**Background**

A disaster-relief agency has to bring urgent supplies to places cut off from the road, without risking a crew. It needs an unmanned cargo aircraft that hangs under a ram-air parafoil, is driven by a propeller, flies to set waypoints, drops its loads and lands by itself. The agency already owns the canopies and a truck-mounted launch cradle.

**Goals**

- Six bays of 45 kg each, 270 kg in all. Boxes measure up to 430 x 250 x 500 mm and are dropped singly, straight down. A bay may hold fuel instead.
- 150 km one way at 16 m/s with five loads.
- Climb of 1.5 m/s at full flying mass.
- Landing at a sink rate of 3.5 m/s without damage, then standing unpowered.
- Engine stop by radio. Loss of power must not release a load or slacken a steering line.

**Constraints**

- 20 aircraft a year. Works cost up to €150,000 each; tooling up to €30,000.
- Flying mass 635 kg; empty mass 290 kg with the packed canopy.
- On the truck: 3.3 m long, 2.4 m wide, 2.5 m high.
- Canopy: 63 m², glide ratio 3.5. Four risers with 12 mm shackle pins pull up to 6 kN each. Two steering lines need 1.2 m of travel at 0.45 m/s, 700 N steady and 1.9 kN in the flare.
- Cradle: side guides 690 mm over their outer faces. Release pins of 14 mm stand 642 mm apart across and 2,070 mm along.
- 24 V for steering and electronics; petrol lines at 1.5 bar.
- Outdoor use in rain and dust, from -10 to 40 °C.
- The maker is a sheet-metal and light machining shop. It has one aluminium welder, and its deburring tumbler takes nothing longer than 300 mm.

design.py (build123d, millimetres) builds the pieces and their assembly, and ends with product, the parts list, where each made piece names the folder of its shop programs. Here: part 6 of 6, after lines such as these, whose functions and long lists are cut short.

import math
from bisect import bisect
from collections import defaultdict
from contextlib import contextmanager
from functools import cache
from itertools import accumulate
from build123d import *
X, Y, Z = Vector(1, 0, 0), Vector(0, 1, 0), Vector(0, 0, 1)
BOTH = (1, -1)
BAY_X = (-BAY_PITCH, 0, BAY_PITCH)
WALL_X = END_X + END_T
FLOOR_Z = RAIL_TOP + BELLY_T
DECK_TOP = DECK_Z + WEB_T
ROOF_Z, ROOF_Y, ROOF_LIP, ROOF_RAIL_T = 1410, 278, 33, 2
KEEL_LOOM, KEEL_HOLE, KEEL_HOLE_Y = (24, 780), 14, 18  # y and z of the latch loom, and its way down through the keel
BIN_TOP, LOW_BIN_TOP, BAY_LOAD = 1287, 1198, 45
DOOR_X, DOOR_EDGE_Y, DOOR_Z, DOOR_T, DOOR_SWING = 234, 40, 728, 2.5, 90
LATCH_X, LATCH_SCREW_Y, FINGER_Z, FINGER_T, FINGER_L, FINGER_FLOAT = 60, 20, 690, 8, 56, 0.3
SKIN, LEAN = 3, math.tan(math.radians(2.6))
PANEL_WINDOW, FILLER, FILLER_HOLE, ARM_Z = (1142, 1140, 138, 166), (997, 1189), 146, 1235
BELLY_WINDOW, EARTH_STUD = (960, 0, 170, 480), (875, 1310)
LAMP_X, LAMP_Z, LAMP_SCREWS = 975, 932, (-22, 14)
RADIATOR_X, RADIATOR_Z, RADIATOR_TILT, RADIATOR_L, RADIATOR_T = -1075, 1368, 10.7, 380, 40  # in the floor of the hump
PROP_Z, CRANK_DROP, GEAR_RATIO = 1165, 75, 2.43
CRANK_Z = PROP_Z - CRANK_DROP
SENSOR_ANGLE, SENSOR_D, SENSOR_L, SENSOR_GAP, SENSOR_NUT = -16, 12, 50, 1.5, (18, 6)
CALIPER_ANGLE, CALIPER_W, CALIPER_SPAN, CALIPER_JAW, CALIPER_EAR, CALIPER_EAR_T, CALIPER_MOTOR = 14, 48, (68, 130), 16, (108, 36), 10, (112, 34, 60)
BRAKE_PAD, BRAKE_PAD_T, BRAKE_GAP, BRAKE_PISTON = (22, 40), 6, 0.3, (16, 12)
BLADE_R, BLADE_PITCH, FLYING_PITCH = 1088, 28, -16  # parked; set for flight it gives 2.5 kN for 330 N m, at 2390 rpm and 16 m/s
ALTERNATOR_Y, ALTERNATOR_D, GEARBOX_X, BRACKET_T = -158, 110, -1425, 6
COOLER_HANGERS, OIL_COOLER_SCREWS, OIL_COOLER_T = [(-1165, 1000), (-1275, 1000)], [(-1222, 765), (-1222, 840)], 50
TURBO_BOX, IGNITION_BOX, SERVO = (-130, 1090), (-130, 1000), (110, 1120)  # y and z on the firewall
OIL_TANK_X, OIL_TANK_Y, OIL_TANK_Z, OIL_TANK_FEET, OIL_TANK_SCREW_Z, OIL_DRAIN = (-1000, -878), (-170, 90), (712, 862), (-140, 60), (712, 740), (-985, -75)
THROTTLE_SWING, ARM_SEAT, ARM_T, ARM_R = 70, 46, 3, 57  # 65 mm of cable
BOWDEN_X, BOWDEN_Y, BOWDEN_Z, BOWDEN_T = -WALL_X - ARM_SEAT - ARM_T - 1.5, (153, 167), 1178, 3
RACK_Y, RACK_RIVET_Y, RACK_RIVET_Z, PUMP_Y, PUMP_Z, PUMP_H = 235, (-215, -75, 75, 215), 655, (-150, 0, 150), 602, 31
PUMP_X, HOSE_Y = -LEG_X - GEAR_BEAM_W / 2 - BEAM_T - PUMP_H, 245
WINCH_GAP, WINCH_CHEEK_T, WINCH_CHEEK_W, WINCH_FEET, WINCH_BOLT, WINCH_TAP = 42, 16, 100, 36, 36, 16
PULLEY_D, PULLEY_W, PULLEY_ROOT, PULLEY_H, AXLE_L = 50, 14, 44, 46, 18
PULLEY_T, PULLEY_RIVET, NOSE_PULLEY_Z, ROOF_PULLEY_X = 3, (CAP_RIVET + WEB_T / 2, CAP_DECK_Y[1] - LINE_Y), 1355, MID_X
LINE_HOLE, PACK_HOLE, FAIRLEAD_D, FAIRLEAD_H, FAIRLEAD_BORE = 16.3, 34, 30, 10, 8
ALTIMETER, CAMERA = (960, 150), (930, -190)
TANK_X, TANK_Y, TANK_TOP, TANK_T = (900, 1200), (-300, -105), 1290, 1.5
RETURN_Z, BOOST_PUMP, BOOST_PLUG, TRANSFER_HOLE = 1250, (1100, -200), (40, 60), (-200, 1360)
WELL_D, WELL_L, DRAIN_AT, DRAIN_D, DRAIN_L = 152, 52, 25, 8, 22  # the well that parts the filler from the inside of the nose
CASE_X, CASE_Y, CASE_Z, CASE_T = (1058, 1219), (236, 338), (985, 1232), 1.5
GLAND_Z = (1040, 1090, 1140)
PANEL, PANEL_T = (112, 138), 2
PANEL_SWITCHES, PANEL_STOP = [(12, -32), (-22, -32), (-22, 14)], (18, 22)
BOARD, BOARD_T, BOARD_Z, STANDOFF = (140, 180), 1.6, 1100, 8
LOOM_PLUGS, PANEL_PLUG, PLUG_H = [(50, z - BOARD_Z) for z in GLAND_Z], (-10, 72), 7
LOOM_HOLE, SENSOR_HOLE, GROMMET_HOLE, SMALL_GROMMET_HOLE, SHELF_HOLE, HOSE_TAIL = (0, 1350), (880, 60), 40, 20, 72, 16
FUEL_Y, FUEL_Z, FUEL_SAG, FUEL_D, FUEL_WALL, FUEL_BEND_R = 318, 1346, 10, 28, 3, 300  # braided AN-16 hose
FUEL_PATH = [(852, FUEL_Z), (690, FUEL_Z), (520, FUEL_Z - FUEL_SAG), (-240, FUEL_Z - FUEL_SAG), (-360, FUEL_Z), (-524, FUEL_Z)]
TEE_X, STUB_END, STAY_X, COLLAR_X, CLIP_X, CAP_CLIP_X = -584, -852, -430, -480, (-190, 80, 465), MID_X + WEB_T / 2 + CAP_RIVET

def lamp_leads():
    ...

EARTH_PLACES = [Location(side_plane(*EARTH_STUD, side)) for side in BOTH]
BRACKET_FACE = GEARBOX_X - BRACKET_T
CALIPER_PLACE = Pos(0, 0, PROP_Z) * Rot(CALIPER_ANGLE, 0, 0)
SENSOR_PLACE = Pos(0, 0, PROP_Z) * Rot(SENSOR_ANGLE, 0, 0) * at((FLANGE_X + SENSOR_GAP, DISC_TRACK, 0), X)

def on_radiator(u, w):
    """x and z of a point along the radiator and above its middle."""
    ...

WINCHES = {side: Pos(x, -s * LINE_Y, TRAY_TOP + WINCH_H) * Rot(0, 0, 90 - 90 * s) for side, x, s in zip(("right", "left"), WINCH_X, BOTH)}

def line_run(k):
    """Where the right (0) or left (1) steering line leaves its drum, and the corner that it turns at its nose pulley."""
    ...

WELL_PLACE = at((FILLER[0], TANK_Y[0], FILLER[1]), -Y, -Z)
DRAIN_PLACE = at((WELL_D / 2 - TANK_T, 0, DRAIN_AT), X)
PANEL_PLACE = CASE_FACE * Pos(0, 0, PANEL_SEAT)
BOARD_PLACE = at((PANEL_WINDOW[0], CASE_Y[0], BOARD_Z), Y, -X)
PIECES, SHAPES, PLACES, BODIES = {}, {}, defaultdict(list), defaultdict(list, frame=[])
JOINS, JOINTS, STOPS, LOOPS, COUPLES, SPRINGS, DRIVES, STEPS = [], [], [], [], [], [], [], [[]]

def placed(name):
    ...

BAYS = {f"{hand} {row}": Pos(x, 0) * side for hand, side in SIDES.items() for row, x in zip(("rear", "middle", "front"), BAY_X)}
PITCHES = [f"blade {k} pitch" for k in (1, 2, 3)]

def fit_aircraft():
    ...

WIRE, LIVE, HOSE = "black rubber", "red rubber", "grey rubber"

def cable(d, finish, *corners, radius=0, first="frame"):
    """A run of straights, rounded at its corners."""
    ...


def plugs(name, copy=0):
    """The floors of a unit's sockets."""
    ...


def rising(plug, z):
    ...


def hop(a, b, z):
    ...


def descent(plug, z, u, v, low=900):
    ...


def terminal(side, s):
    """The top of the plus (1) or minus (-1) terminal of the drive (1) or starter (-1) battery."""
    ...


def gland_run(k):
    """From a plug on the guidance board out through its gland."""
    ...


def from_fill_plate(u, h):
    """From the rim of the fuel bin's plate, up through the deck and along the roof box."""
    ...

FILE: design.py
def nose_cables():
    block, contactor, navigation = plugs("Fuse block"), plugs("Contactor"), plugs("Navigation unit")
    converter, earths = plugs("Converter"), [(place * Pos(0, 0, -SKIN - 5)).position for place in EARTH_PLACES]
    runs = [
        cable(10, LIVE, *hop(terminal(1, 1), contactor[7], 1165)),
        cable(10, LIVE, *hop(terminal(-1, 1), contactor[4], 1150)),
        cable(10, WIRE, *hop(terminal(1, -1), block[14], 1125)),
        cable(10, WIRE, *hop(terminal(1, -1), terminal(-1, -1), 1000)),
        cable(10, LIVE, *rising(contactor[3], 1045), (838, 155, 1045), *reversed(rising(block[2], 1045))),
        cable(10, LIVE, *hop(contactor[5], block[12], 1060)),
        *[cable(4, WIRE, *rising(contactor[2 - k], 1160 + 15 * k), (857 + 15 * k, 315, 1160 + 15 * k), (857 + 15 * k, 315, ARM_Z - 30)) for k in (0, 1)],
        cable(6, LIVE, *hop(block[13], converter[1], 1015)),
        cable(6, LIVE, *hop(converter[0], contactor[6], 1030)),
        cable(3, "green rubber", earths[0], (EARTH_STUD[0], 300, EARTH_STUD[1]), (WALL_X, 300, EARTH_STUD[1])),
        cable(3, "green rubber", earths[1], (EARTH_STUD[0], -285, EARTH_STUD[1]), (EARTH_STUD[0], -285, TANK_TOP - 20), (TANK_X[0], -285, TANK_TOP - 20)),
        cable(4, WIRE, *rising(block[9], 1190), (BOOST_PUMP[0], -70, 1290), *[(BOOST_PUMP[0], y, TANK_TOP + BOOST_PLUG[1]) for y in (-70, BOOST_PUMP[1] + BOOST_PLUG[0])]),
        cable(4, WIRE, *rising(block[10], 1215), (1020, 90, 1280), (1020, -90, 1300), (930, -150, 1368), (930, TRANSFER_HOLE[0], TRANSFER_HOLE[1] + 8), *from_fill_plate(-30, 8)[::-1]),
        cable(8, WIRE, *gland_run(0), *reversed(rising(block[17], GLAND_Z[0]))),
        cable(8, WIRE, *gland_run(1), (CASE_X[0] - 60, 220, GLAND_Z[1]), *reversed(rising(navigation[1], GLAND_Z[1]))),
        cable(5, WIRE, *hop(navigation[0], plugs("Radio modem")[1], 1020)),
        cable(4, WIRE, *hop(block[15], plugs("Radio modem")[0], 1000)),
        cable(4, WIRE, *rising(block[11], 1020), (LAMP_X - 4, 325, 1020), (LAMP_X - 4, 325, LAMP_Z), lamp_leads()[0].position),
        cable(4, WIRE, *rising(block[0], 1020), (838, 130, 1020), (838, -290, 1020), (866, -325, 1020), (LAMP_X - 4, -325, 1020), (LAMP_X - 4, -325, LAMP_Z), lamp_leads()[1].position),
        cable(5, WIRE, *descent(block[1], 1100, -8, 24), (880, 63, 900), (880, 63, 728), (860, ALTIMETER[1], 728), (ALTIMETER[0] - 75, ALTIMETER[1], 728)),
        cable(5, WIRE, *descent(block[8], 1108, -16, 20), (880, 57, 900), (880, 57, 728), (876, CAMERA[1], 734), (CAMERA[0] - 30, CAMERA[1], 734)),
    ]
    for k, (hand, frame) in enumerate(WINCHES.items()):
        supply, output = plugs("Winch driver", k)[::-1]
        plug = (frame * Pos(0, WINCH_GAP + WINCH_CHEEK_T + 190, 56)).position
        feed = hop(block[6 + k], supply, 1074 + 12 * k)
        if hand == "right":  # round the front of the left line's guide
            feed.insert(2, (1040, 115, feed[1].Z))
        runs += [cable(9, WIRE, *feed), cable(9, WIRE, *descent(output, 1030 + 12 * k, 0, 12 - 24 * k, 914), *reversed(rising(plug, 914)))]
        y, r = frame.position.Y, PULLEY_ROOT / 2
        runs.append(cable(3, "white cord", *line_run(k), (ROOF_PULLEY_X - r, y, DECK_TOP + PULLEY_H - r - 1.6), (ROOF_PULLEY_X - r, y, ROOF_Z + FAIRLEAD_H + 2), radius=r))
    for k, x in enumerate(BAY_X):  # latches
        y, z = KEEL_LOOM[0] + 3 * math.sin(2.1 * k), KEEL_LOOM[1] + 3 * math.cos(2.1 * k)
        runs.append(cable(5, WIRE, *descent(block[3 + k], 1116 + 8 * k, -24, 6 - 6 * k), (884, y, 900), (884, y, z), (x, y, z), (x, KEEL_HOLE_Y, 740), (x, KEEL_HOLE_Y, 657), (x + LATCH_X - 32, 16, 657)))
        runs.append(cable(5, WIRE, (x + LATCH_X - 32, -6, 657), (x - LATCH_X + 32, -6, 657)))
    plug = BOARD_PLACE * Pos(*PANEL_PLUG, STANDOFF + BOARD_T + PLUG_H)
    for k, (spot, depth) in enumerate([(PANEL_STOP, 26), *[(p, 16) for p in PANEL_SWITCHES]]):
        start, end = (PANEL_PLACE * Pos(*spot, PANEL_T - depth)).position, (plug * Pos(5 * k - 7.5, 0, 0)).position
        runs.append(cable(3, WIRE, start, (start.X, 300 - 4 * k, start.Z), (end.X, 276, end.Z), end))
    return runs


def engine_cables():
    control, relay, (y, z), drop = plugs("Turbo control"), plugs("Ignition relay"), LOOM_HOLE, -906
    sensor, caliper = (SENSOR_PLACE * Pos(0, 0, SENSOR_L)).position, (CALIPER_PLACE * Pos(BRACKET_FACE + CALIPER_MOTOR[2], CALIPER_MOTOR[0], 0)).position

    def aft(plug):
        return [plug, Vector(drop, plug.Y, plug.Z)]

    def roof(v, w, x):
        dip = FUEL_Z - FUEL_SAG - z
        return [(u, y + v, z + w + h) for u, h in ((910, 0), (420, 0), (260, dip), (-260, dip), (-420, 0), (x, 0))]

    runs = [
        cable(10, LIVE, *rising(plugs("Contactor")[0], 1180), (950, -7, 1250), (950, -7, z - 4), *roof(-7, -4, -880)[1:], (-880, -7, CRANK_Z + 118), (-950, -7, CRANK_Z + 118)),
        cable(10, WIRE, *rising(terminal(-1, -1), 1200), (terminal(-1, -1).X, -70, 1200), (935, 7, 1200), (935, 7, z - 4), *roof(7, -4, -868)[1:], (-868, 7, CRANK_Z + 50), (-945, 7, CRANK_Z + 50)),
        cable(8, WIRE, *gland_run(2), (998, 120, 1250), (980, 0, z + 8), *roof(0, 8, drop)[1:], (drop, -120, 1280), (drop, control[3].Y, 1200), *reversed(aft(control[3]))),
        cable(6, WIRE, *aft(control[7]), (drop, -40, CRANK_Z), (-945, -40, CRANK_Z)),
        cable(5, WIRE, *aft(control[8]), (drop + 20, 0, 1040), (-849, SERVO[0], 1040), (-849, SERVO[0], SERVO[1] - 38)),
        cable(4, WIRE, *aft(control[5]), *reversed(aft(relay[0]))),
        cable(5, WIRE, *aft(relay[1]), (drop, -40, CRANK_Z - 50), (-945, -40, CRANK_Z - 50)),
        cable(4, WIRE, *aft(control[6]), (drop, 110, 1215), (-1310, 110, 1215), (-1340, 90, sensor.Z), sensor + X * 20, sensor),
        cable(5, WIRE, *aft(control[4]), (drop - 14, -100, 1130), (drop - 14, 122, 1225), (-1310, 122, 1225), caliper + X * 30, caliper),
        cable(8, LIVE, (-1350, ALTERNATOR_Y + 20, PROP_Z), (-1310, ALTERNATOR_Y + 20, PROP_Z), (-1280, -110, 1215), (-1150, -110, 1215), (-1150, -10, 1215), (-1110, -10, 1215)),
    ]
    eye = (PLACES["Throttle arm"][0] * Pos(0, ARM_R, ARM_T + 1.5)).position
    across = [(BOWDEN_X, BOWDEN_Y[0], 1250), (-850, BOWDEN_Y[0], 1290), (-850, -140, 1290), (-850, -140, 1215), (-1060, -140, 1215)]
    for s, v, way in zip((-1, 1), BOWDEN_Y, (across, [(BOWDEN_X, BOWDEN_Y[1], 1215), (-1060, BOWDEN_Y[1], 1215)])):  # one to each carburettor
        runs.append(cable(3, HOSE, eye, (BOWDEN_X, v, BOWDEN_Z - 12), *way, (-1060, s * 190, 1240), (-1060, s * 190, 1268), first="throttle"))
    for s, plug in ((-1, control[2]), (1, control[1])):
        runs.append(cable(4, WIRE, *aft(plug), (drop, s * 195, 960), (drop, s * 195, 760), (PUMP_X, s * (HOSE_Y - 13), 730), (PUMP_X, s * (HOSE_Y - 13), 665), (PUMP_X, s * 170, 665), (PUMP_X, s * 170, PUMP_Z + 22)))
    port, line, stub = (TANK_X[0] - 19, sum(TANK_Y) / 2), FUEL_PATH[0][0] + HOSE_TAIL, STUB_END - HOSE_TAIL
    (u, v), drain = BOOST_PUMP, (WELL_PLACE * DRAIN_PLACE * Pos(0, 0, DRAIN_L)).position
    return runs + [
        cable(12, HOSE, (u, v - 38, FUEL_Z), (u, -FUEL_Y, FUEL_Z), (line, -FUEL_Y, FUEL_Z)),
        cable(12, WIRE, *from_fill_plate(0, -6), (u - 38, v, TRANSFER_HOLE[1] - 6)),
        cable(8, HOSE, (u + 38, v, FUEL_Z), (1180, v, FUEL_Z), (1180, drain.Y, 1310), (1180, drain.Y, 900), (1100, drain.Y, 740), (1025, -215, 722), (1025, -215, 670)),  # vent
        cable(10, HOSE, drain, (drain.X, drain.Y, 740), (drain.X, -215, 722), (drain.X, -215, 670)),
        cable(12, HOSE, (*port, RETURN_Z), (840, port[1], RETURN_Z), (840, -170, 1325), (965, -170, 1325), (965, FUEL_Y, FUEL_Z), (line, FUEL_Y, FUEL_Z)),
        cable(12, HOSE, (stub, -FUEL_Y, FUEL_Z), (-916, -FUEL_Y, FUEL_Z), (-895, -335, 1250), (-895, -335, 870), (PUMP_X, -HOSE_Y, 770), (PUMP_X, -HOSE_Y, PUMP_Z), (PUMP_X, -205, PUMP_Z)),
        *[cable(12, WIRE, (PUMP_X, s * 95, PUMP_Z), (PUMP_X, s * 48, PUMP_Z)) for s in BOTH],
        cable(12, HOSE, (PUMP_X, 205, PUMP_Z), (PUMP_X, HOSE_Y, PUMP_Z), (PUMP_X, HOSE_Y, 770), (PUMP_X, 315, 850), (PUMP_X, 315, 1230), (-1075, 300, 1296), (-1075, 218, 1296)),
        cable(12, HOSE, (-1000, 235, 1310), (-1000, FUEL_Y, 1310), (-910, FUEL_Y, FUEL_Z), (stub, FUEL_Y, FUEL_Z)),
        *[cable(25, WIRE, (x, w, top), (x, w, low)) for along, w, low in ((-170, 0, CRANK_Z + 175), (0, 55, CRANK_Z + 95)) for x, top in [on_radiator(along, -RADIATOR_T / 2)]],
        cable(14, WIRE, (OIL_COOLER_SCREWS[1][0], 0, OIL_COOLER_SCREWS[1][1] + 23), (OIL_COOLER_SCREWS[1][0], 0, CRANK_Z - 105)),
        cable(14, WIRE, (-965, 0, OIL_TANK_Z[1]), (-965, 0, CRANK_Z - 85)),
        cable(14, WIRE, (OIL_TANK_X[0], -138, 790), (OIL_COOLER_SCREWS[0][0] + OIL_COOLER_T / 2, -138, 790)),
    ]


if __name__ == "__main__":
    fit_aircraft()
    assembly = Compound(children=[
        *placed("Belly plate"),  # Belly plate
        *placed("Lower rail"),  # Lower rail
        *placed("Countersunk screw M4x8"),  # Countersunk screw M4x8
        *placed("Cross beam"),  # Cross beam
        *placed("Keel"),  # Keel
        *placed("Rivet 4x6"),  # Rivet 4x6
        *placed("Gear beam"),  # Gear beam
        *placed("Keel cleat"),  # Keel cleat
        *placed("Rivet 5x10"),  # Rivet 5x10
        *placed("Rivet 5x7"),  # Rivet 5x7
        *placed("Leg cheek"),  # Leg cheek
        *placed("Dowel"),  # Dowel
        *placed("Diamond pin"),  # Diamond pin
        *placed("Spar bridge"),  # Spar bridge
        *placed("Gear spar"),  # Gear spar
        *placed("Cap screw M10x35"),  # Cap screw M10x35
        *placed("Launch fitting A"),  # Launch fitting A
        *placed("Launch fitting B"),  # Launch fitting B
        *placed("Cap screw M10x50"),  # Cap screw M10x50
        *placed("Rail liner"),  # Rail liner
        *placed("Countersunk screw M8x20"),  # Countersunk screw M8x20
        *placed("Dome nut M8"),  # Dome nut M8
        *placed("Pump rack"),  # Pump rack
        *placed("Rivet 5x6"),  # Rivet 5x6
        *placed("Fuel pump"),  # Fuel pump
        *placed("Fuel filter"),  # Fuel filter
        *placed("Cap screw M4x12"),  # Cap screw M4x12
        *placed("Latch actuator"),  # Latch actuator
        *placed("Latch shaft"),  # Latch shaft
        *placed("Latch pad"),  # Latch pad
        *placed("Countersunk screw M5x16"),  # Countersunk screw M5x16
        *placed("Latch finger"),  # Latch finger
        *placed("Large washer M5"),  # Large washer M5
        *placed("Button screw M5x12"),  # Button screw M5x12
        *placed("Grommet 14x6"),  # Grommet 14x6
        *placed("Bay bulkhead"),  # Bay bulkhead
        *placed("Rivet 5x7.5"),  # Rivet 5x7.5
        *placed("Front bulkhead"),  # Front bulkhead
        *placed("Firewall"),  # Firewall
        *placed("Rivet 5x9"),  # Rivet 5x9
        *placed("Middle web"),  # Middle web
        *placed("End web"),  # End web
        *placed("Rivet 4x4.5"),  # Rivet 4x4.5
        *placed("Bay post"),  # Bay post
        *placed("Post gusset"),  # Post gusset
        *placed("Button screw M4x8"),  # Button screw M4x8
        *placed("Cap screw M6x20"),  # Cap screw M6x20
        *placed("Lock nut M6"),  # Lock nut M6
        *placed("Front left post"),  # Front left post
        *placed("Front right post"),  # Front right post
        *placed("Rear left post"),  # Rear left post
        *placed("Rear right post"),  # Rear right post
        *placed("Rivet 4x7"),  # Rivet 4x7
        *placed("Shell cleat"),  # Shell cleat
        *placed("Rivet 4x12"),  # Rivet 4x12
        *placed("Track"),  # Track
        *placed("End track"),  # End track
        *placed("Firewall track"),  # Firewall track
        *placed("Cap angle"),  # Cap angle
        *placed("Rivet 4x5.5"),  # Rivet 4x5.5
        *placed("Rivet 4x5"),  # Rivet 4x5
        *placed("Tray post"),  # Tray post
        *placed("Post packer"),  # Post packer
        *placed("Left engine post"),  # Left engine post
        *placed("Right engine post"),  # Right engine post
        *placed("Rivet 4x7.5"),  # Rivet 4x7.5
        *placed("Button screw M6x16"),  # Button screw M6x16
        *placed("Grommet 40x3"),  # Grommet 40x3
        *placed("Grommet 20x3"),  # Grommet 20x3
        *placed("Grommet 20x1.5"),  # Grommet 20x1.5
        *placed("Deck"),  # Deck
        *placed("Rivet 4x3.5"),  # Rivet 4x3.5
        *placed("Line clip"),  # Line clip
        *placed("Line pulley"),  # Line pulley
        *placed("Pulley bearing inner"),  # Pulley bearing inner
        *placed("Pulley bearing outer"),  # Pulley bearing outer
        *placed("Pulley sleeve"),  # Pulley sleeve
        *placed("Pulley bracket"),  # Pulley bracket
        *placed("Cap screw M6x35"),  # Cap screw M6x35
        *placed("Line guard"),  # Line guard
        *placed("Cap screw M4x30"),  # Cap screw M4x30
        *placed("Lock nut M4"),  # Lock nut M4
        *placed("Rivet 4x6.5"),  # Rivet 4x6.5
        *placed("Roof cover"),  # Roof cover
        *placed("Upper rail"),  # Upper rail
        *placed("Fairlead"),  # Fairlead
        *placed("Gland nut"),  # Gland nut
        *placed("Riser bracket"),  # Riser bracket
        *placed("Button screw M8x20"),  # Button screw M8x20
        *placed("Lock nut M8"),  # Lock nut M8
        *placed("Riser lug"),  # Riser lug
        *placed("Bolt M8x25"),  # Bolt M8x25
        *placed("Guide lug"),  # Guide lug
        *placed("Button screw M5x16"),  # Button screw M5x16
        *placed("Lock nut M5"),  # Lock nut M5
        *placed("Fuel tee"),  # Fuel tee
        *placed("Swivel nut"),  # Swivel nut
        *placed("Hose socket"),  # Hose socket
        *placed("Fuel line"),  # Fuel line
        *placed("Line stay"),  # Line stay
        *placed("Line collar"),  # Line collar
        *placed("Fuel stub"),  # Fuel stub
        *placed("Hose tail"),  # Hose tail
        *placed("D-ring"),  # D-ring
        *placed("Tie-down loop"),  # Tie-down loop
        *placed("Arming switch"),  # Arming switch
        *placed("Button screw M4x12"),  # Button screw M4x12
        *placed("Tie block"),  # Tie block
        *placed("Nose tray"),  # Nose tray
        *placed("Grommet 20x6"),  # Grommet 20x6
        *placed("Radar altimeter"),  # Radar altimeter
        *placed("Camera"),  # Camera
        *placed("Button screw M4x10"),  # Button screw M4x10
        *placed("Winch drum"),  # Winch drum
        *placed("Drum bearing inner"),  # Drum bearing inner
        *placed("Drum bearing outer"),  # Drum bearing outer
        *placed("Winch cheek"),  # Winch cheek
        *placed("Winch motor"),  # Winch motor
        *placed("Winch output"),  # Winch output
        *placed("Winch rotor"),  # Winch rotor
        *placed("Battery tray"),  # Battery tray
        *placed("Clinch nut M6"),  # Clinch nut M6
        *placed("Rivet 4x8"),  # Rivet 4x8
        *placed("Tie hanger"),  # Tie hanger
        *placed("Shelf ledge"),  # Shelf ledge
        *placed("Clinch nut M4"),  # Clinch nut M4
        *placed("Nose shelf"),  # Nose shelf
        *placed("Grommet 72x2"),  # Grommet 72x2
        *placed("Guidance case"),  # Guidance case
        *placed("Blind nut M4"),  # Blind nut M4
        *placed("Case end"),  # Case end
        *placed("Case rim"),  # Case rim
        *placed("Cable gland"),  # Cable gland
        *placed("Panel gasket"),  # Panel gasket
        *placed("Switch panel"),  # Switch panel
        *placed("Toggle switch"),  # Toggle switch
        *placed("Switch nut"),  # Switch nut
        *placed("Stop switch"),  # Stop switch
        *placed("Switch guard"),  # Switch guard
        *placed("Panel bezel"),  # Panel bezel
        *placed("Window collar"),  # Window collar
        *placed("Window seal"),  # Window seal
        *placed("Lid gasket"),  # Lid gasket
        *placed("Guidance lid"),  # Guidance lid
        *placed("Standoff"),  # Standoff
        *placed("Guidance board"),  # Guidance board
        *placed("Cap screw M3x6"),  # Cap screw M3x6
        *placed("Tank shell"),  # Tank shell
        *placed("Tank back"),  # Tank back
        *placed("Filler neck"),  # Filler neck
        *placed("Tank port"),  # Tank port
        *placed("Filler well"),  # Filler well
        *placed("Drain stub"),  # Drain stub
        *placed("Well seal"),  # Well seal
        *placed("Fuel cap"),  # Fuel cap
        *placed("Boost pump"),  # Boost pump
        *placed("Button screw M6x10"),  # Button screw M6x10
        *placed("Winch driver"),  # Winch driver
        *placed("Navigation unit"),  # Navigation unit
        *placed("Contactor"),  # Contactor
        *placed("Fuse block"),  # Fuse block
        *placed("Converter"),  # Converter
        *placed("Radio modem"),  # Radio modem
        *placed("Right line guide"),  # Right line guide
        *placed("Left line guide"),  # Left line guide
        *placed("Drive battery"),  # Drive battery
        *placed("Starter battery"),  # Starter battery
        *placed("Battery clamp"),  # Battery clamp
        *placed("Terminal fuse"),  # Terminal fuse
        *placed("Oil tank"),  # Oil tank
        *placed("Turbo control"),  # Turbo control
        *placed("Ignition relay"),  # Ignition relay
        *placed("Cable stop"),  # Cable stop
        *placed("Thin nut M6"),  # Thin nut M6
        *placed("Cable adjuster"),  # Cable adjuster
        *placed("Throttle servo"),  # Throttle servo
        *placed("Servo shaft"),  # Servo shaft
        *placed("Throttle arm"),  # Throttle arm
        *placed("Engine"),  # Engine
        *placed("Crankshaft"),  # Crankshaft
        *placed("Propeller shaft"),  # Propeller shaft
        *placed("Snubbing washer"),  # Snubbing washer
        *placed("Isolator spacer"),  # Isolator spacer
        *placed("Isolator"),  # Isolator
        *placed("Mount ring"),  # Mount ring
        *placed("Isolator cup"),  # Isolator cup
        *placed("Mount tube"),  # Mount tube
        *placed("Mount foot"),  # Mount foot
        *placed("Bolt M10x65"),  # Bolt M10x65
        *placed("Band clamp"),  # Band clamp
        *placed("Cooler strap"),  # Cooler strap
        *placed("Radiator strap"),  # Radiator strap
        *placed("Oil cooler"),  # Oil cooler
        *placed("Radiator"),  # Radiator
        *placed("Radiator seal"),  # Radiator seal
        *placed("Alternator bracket"),  # Alternator bracket
        *placed("Cap screw M8x20"),  # Cap screw M8x20
        *placed("Alternator"),  # Alternator
        *placed("Alternator rotor"),  # Alternator rotor
        *placed("Alternator pulley"),  # Alternator pulley
        *placed("Brake bracket"),  # Brake bracket
        *placed("Index sensor"),  # Index sensor
        *placed("Sensor nut"),  # Sensor nut
        *placed("Brake disc"),  # Brake disc
        *placed("Brake caliper"),  # Brake caliper
        *placed("Brake pad"),  # Brake pad
        *placed("Cap screw M8x30"),  # Cap screw M8x30
        *placed("Cap screw M8x16"),  # Cap screw M8x16
        *placed("Cleat pad"),  # Cleat pad
        *placed("Lower nose"),  # Lower nose
        *placed("Lamp base red"),  # Lamp base red
        *placed("Lamp lens red"),  # Lamp lens red
        *placed("Lamp base green"),  # Lamp base green
        *placed("Lamp lens green"),  # Lamp lens green
        *placed("Lower cowl"),  # Lower cowl
        *placed("Left seam tongue"),  # Left seam tongue
        *placed("Tapping screw 4.2x13"),  # Tapping screw 4.2x13
        *placed("Right seam tongue"),  # Right seam tongue
        *placed("Shield gasket"),  # Shield gasket
        *placed("Heat shield"),  # Heat shield
        *placed("Heat sleeve"),  # Heat sleeve
        *placed("Strut tie"),  # Strut tie
        *placed("Eye bush"),  # Eye bush
        *placed("Bolt M10x45"),  # Bolt M10x45
        *placed("Air filter"),  # Air filter
        *placed("Tailpipe"),  # Tailpipe
        *placed("Cap screw M5x10"),  # Cap screw M5x10
        *placed("Upper nose"),  # Upper nose
        *placed("Bolt M8x20"),  # Bolt M8x20
        *placed("Upper cowl"),  # Upper cowl
        *placed("Cowl hump"),  # Cowl hump
        *placed("Blister"),  # Blister
        *placed("Rivet 4x5.1"),  # Rivet 4x5.1
        *placed("Left seam strip"),  # Left seam strip
        *placed("Right seam strip"),  # Right seam strip
        *placed("Edge plate"),  # Edge plate
        *placed("Propeller extension"),  # Propeller extension
        *placed("Belt"),  # Belt
        *placed("Front hub half"),  # Front hub half
        *placed("Blade"),  # Blade
        *placed("Hub half"),  # Hub half
        *placed("Button screw M6x65"),  # Button screw M6x65
        *placed("Button screw M5x6"),  # Button screw M5x6
        *placed("Washer M8"),  # Washer M8
        *placed("Bolt M8x130"),  # Bolt M8x130
        *placed("Skid"),  # Skid
        *placed("Skid cap"),  # Skid cap
        *placed("Foot socket"),  # Foot socket
        *placed("Leg tube"),  # Leg tube
        *placed("Leg head"),  # Leg head
        *placed("Leg rib"),  # Leg rib
        *placed("Hinge bush"),  # Hinge bush
        *placed("Thrust bush"),  # Thrust bush
        *placed("Hinge pin"),  # Hinge pin
        *placed("Washer M12"),  # Washer M12
        *placed("Lock nut M12"),  # Lock nut M12
        *placed("Strut body"),  # Strut body
        *placed("Strut rod"),  # Strut rod
        *placed("Shoulder screw"),  # Shoulder screw
        *placed("Lock nut M10"),  # Lock nut M10
        *placed("Bin shell"),  # Bin shell
        *placed("Bay door"),  # Bay door
        *placed("Spring bolt"),  # Spring bolt
        *placed("Buffer stud"),  # Buffer stud
        *placed("Door buffer"),  # Door buffer
        *placed("Moving leaf"),  # Moving leaf
        *placed("Hinge stop"),  # Hinge stop
        *placed("Fixed leaf"),  # Fixed leaf
        *placed("Hinge spring"),  # Hinge spring
        *placed("Rivet 4x3.2"),  # Rivet 4x3.2
        *placed("Bin ramp"),  # Bin ramp
        *placed("Bin back"),  # Bin back
        *placed("Rivet 4x2.4"),  # Rivet 4x2.4
        *placed("Runner"),  # Runner
        *placed("Flush rivet 4x10.4"),  # Flush rivet 4x10.4
        *placed("Flush rivet 4x9.2"),  # Flush rivet 4x9.2
        *placed("Flush rivet 4x2.4"),  # Flush rivet 4x2.4
        *placed("Bin lid"),  # Bin lid
        *placed("Bin hatch"),  # Bin hatch
        *placed("Button screw M4x6"),  # Button screw M4x6
        *placed("Low bin shell"),  # Low bin shell
        *placed("Floor pan"),  # Floor pan
        *placed("Low bin back"),  # Low bin back
        *placed("Rivet 4x2.7"),  # Rivet 4x2.7
        *placed("Fuel bladder"),  # Fuel bladder
        *placed("Low bin lid"),  # Low bin lid
        *placed("Lid handle"),  # Lid handle
        *placed("Fill gasket"),  # Fill gasket
        *placed("Fill plate"),  # Fill plate
        *placed("Button screw M5x20"),  # Button screw M5x20
        *placed("Keeper"),  # Keeper
        *placed("End keeper"),  # End keeper
        *placed("Pack base"),  # Pack base
        *placed("Canopy"),  # Canopy
        *placed("Pack cover"),  # Pack cover
        *placed("Pack flap"),  # Pack flap
        *placed("Flap tape"),  # Flap tape
        *placed("Buckle strap"),  # Buckle strap
        *placed("Buckle"),  # Buckle
        *placed("Base flap"),  # Base flap
        *placed("Front left strap"),  # Front left strap
        *placed("Rear left strap"),  # Rear left strap
        *placed("Front right strap"),  # Front right strap
        *placed("Rear right strap"),  # Rear right strap
    ])

    doors, latches = [[f"{bay} {part}" for bay in BAYS] for part in ("door", "latch")]
    product = {
        "name": "SnowGoose CQ-10A powered parafoil cargo aircraft",
        "yearly": 20,
        "pieces": PIECES,
        "bodies": dict(BODIES),
        "joins": JOINS,
        "joints": JOINTS,
        "stops": STOPS,
        "loops": LOOPS,
        "couples": COUPLES,
        "springs": SPRINGS,
        "drives": DRIVES,
        "carries": [{"on": [f"Bay door-{k + 1}"], "newtons": round(9.81 * BAY_LOAD)} for k in range(len(BAYS))],
        "tools": [{"on": "Belly plate-1", "at": [0, 0, FLOOR_Z], "payload_kg": 6 * BAY_LOAD}],
        # Both batteries have a 150 A fuse on their plus terminal, and their minus terminals are linked. Each plus goes through its own pole
        #   of the master contactor, and every lead ahead of the fuse block is 25 mm2.
        # 12 V: starter battery and belt-driven alternator, 40 A (100 A starting). Two leads through the roof box feed the starter,
        #   and from the engine the turbo control, whose fuses and relays feed the starter's solenoid, both fuel pumps (4 A each)
        #   and the parking brake (2.5 A while it moves).
        #   The fuse block feeds the converter (25 A), the boost and transfer pumps (3 A each), and the lamps (1 A).
        # 24 V: drive battery, 150 A. The converter charges it on the battery's side of the contactor. From the fuse block:
        #   each winch driver 60 A peak on 2 x 6 mm2, and from it one hybrid cable to the motor, its brake and its encoder;
        #   through six relays, one loom along the keel to each pair of latches, 1 A each; radio, altimeter and camera, 0.8 A together.
        #   The guidance board takes 2 A, and passes 24 V on to the throttle servo, the index sensor and the relays' coils.
        # 5 V and 3.3 V: regulators on the guidance board, 1 A, for its processor and the navigation unit.
        # Guidance board: first gland to the fuse block (supply, relay coils, bus to the winch drivers and sensors), second to the navigation
        #   unit and the radio, third through the roof box to the turbo control (relay coils, index sensor, bus to the throttle servo and the brake).
        # Stops: the ignition relay grounds both ignitions unless the board holds it open, so autopilot and radio stop the engine at once.
        #   The coils of the ignition, pump and starter relays are fed through the guarded switch: set, or unplugged, it drops them all,
        #   and steering stays powered. The arming switch drops the contactor: both rails die, the engine stops and the winch brakes close.
        # Landing: the board stops the engine only once the ground has been reported clear by radio, or when fuel runs low.
        #   With the ignition off, the brake stops the propeller and is eased to a drag. The board inches the starter against it
        #   until the index sensor finds a window, and clamps the disc. One blade then stands upright within 2 degrees, the brake's screw
        #   holds it there without power, and the other two clear the ground at the gear's full stroke.
        # A loom is drawn as one cable, and the engine's own hoses and leads are left out
        "cables": nose_cables() + engine_cables(),
        "order": STEPS[0],
        "show": [
            {"move": dict.fromkeys(PITCHES, FLYING_PITCH - BLADE_PITCH), "seconds": 0.3},
            {"move": {"propeller": 360, "throttle": THROTTLE_SWING}, "seconds": 0.8, "steady": True},
            {"move": {"propeller": 1170, "left winch": 600, "right winch": -600, **dict.fromkeys(latches, 90)}, "seconds": 1.5, "steady": True},
            {"move": {"propeller": 1440, "left winch": 300, "right winch": -300, **dict.fromkeys(doors, DOOR_SWING)}, "seconds": 0.5, "steady": True},
            {"move": {"propeller": 1800, "left winch": 0, "right winch": 0, **dict.fromkeys(doors, 0)}, "seconds": 0.7, "steady": True},
            {"move": {"propeller": 2280, "throttle": 0, "left winch": 600, "right winch": 600, **dict.fromkeys(latches, 0)}, "seconds": 1.5, "steady": True},
            {"move": {"brake": BRAKE_GAP}, "seconds": 0.2},
            {"move": {"left gear": 30, "right gear": 30}, "seconds": 0.5},
            {"move": {"left gear": 0, "right gear": 0}, "seconds": 0.5},
        ],
        "spec": {
            "grams": 270000 + 20000,  # empty, and the packed canopy, which is an estimate
            "volts": 24,
            "loads": [{"on": "Riser lug-1", "newtons": 6000, "way": [0, 0, 1]}],  # a quarter of the flying weight at 3.8 g
            "flows": [{"of": "petrol", "bar": 1.5, "in": [FUEL_PATH[0][0], s * FUEL_Y, FUEL_Z], "out": [STUB_END, s * FUEL_Y, FUEL_Z], "bore": 6} for s in BOTH],
        },
    }
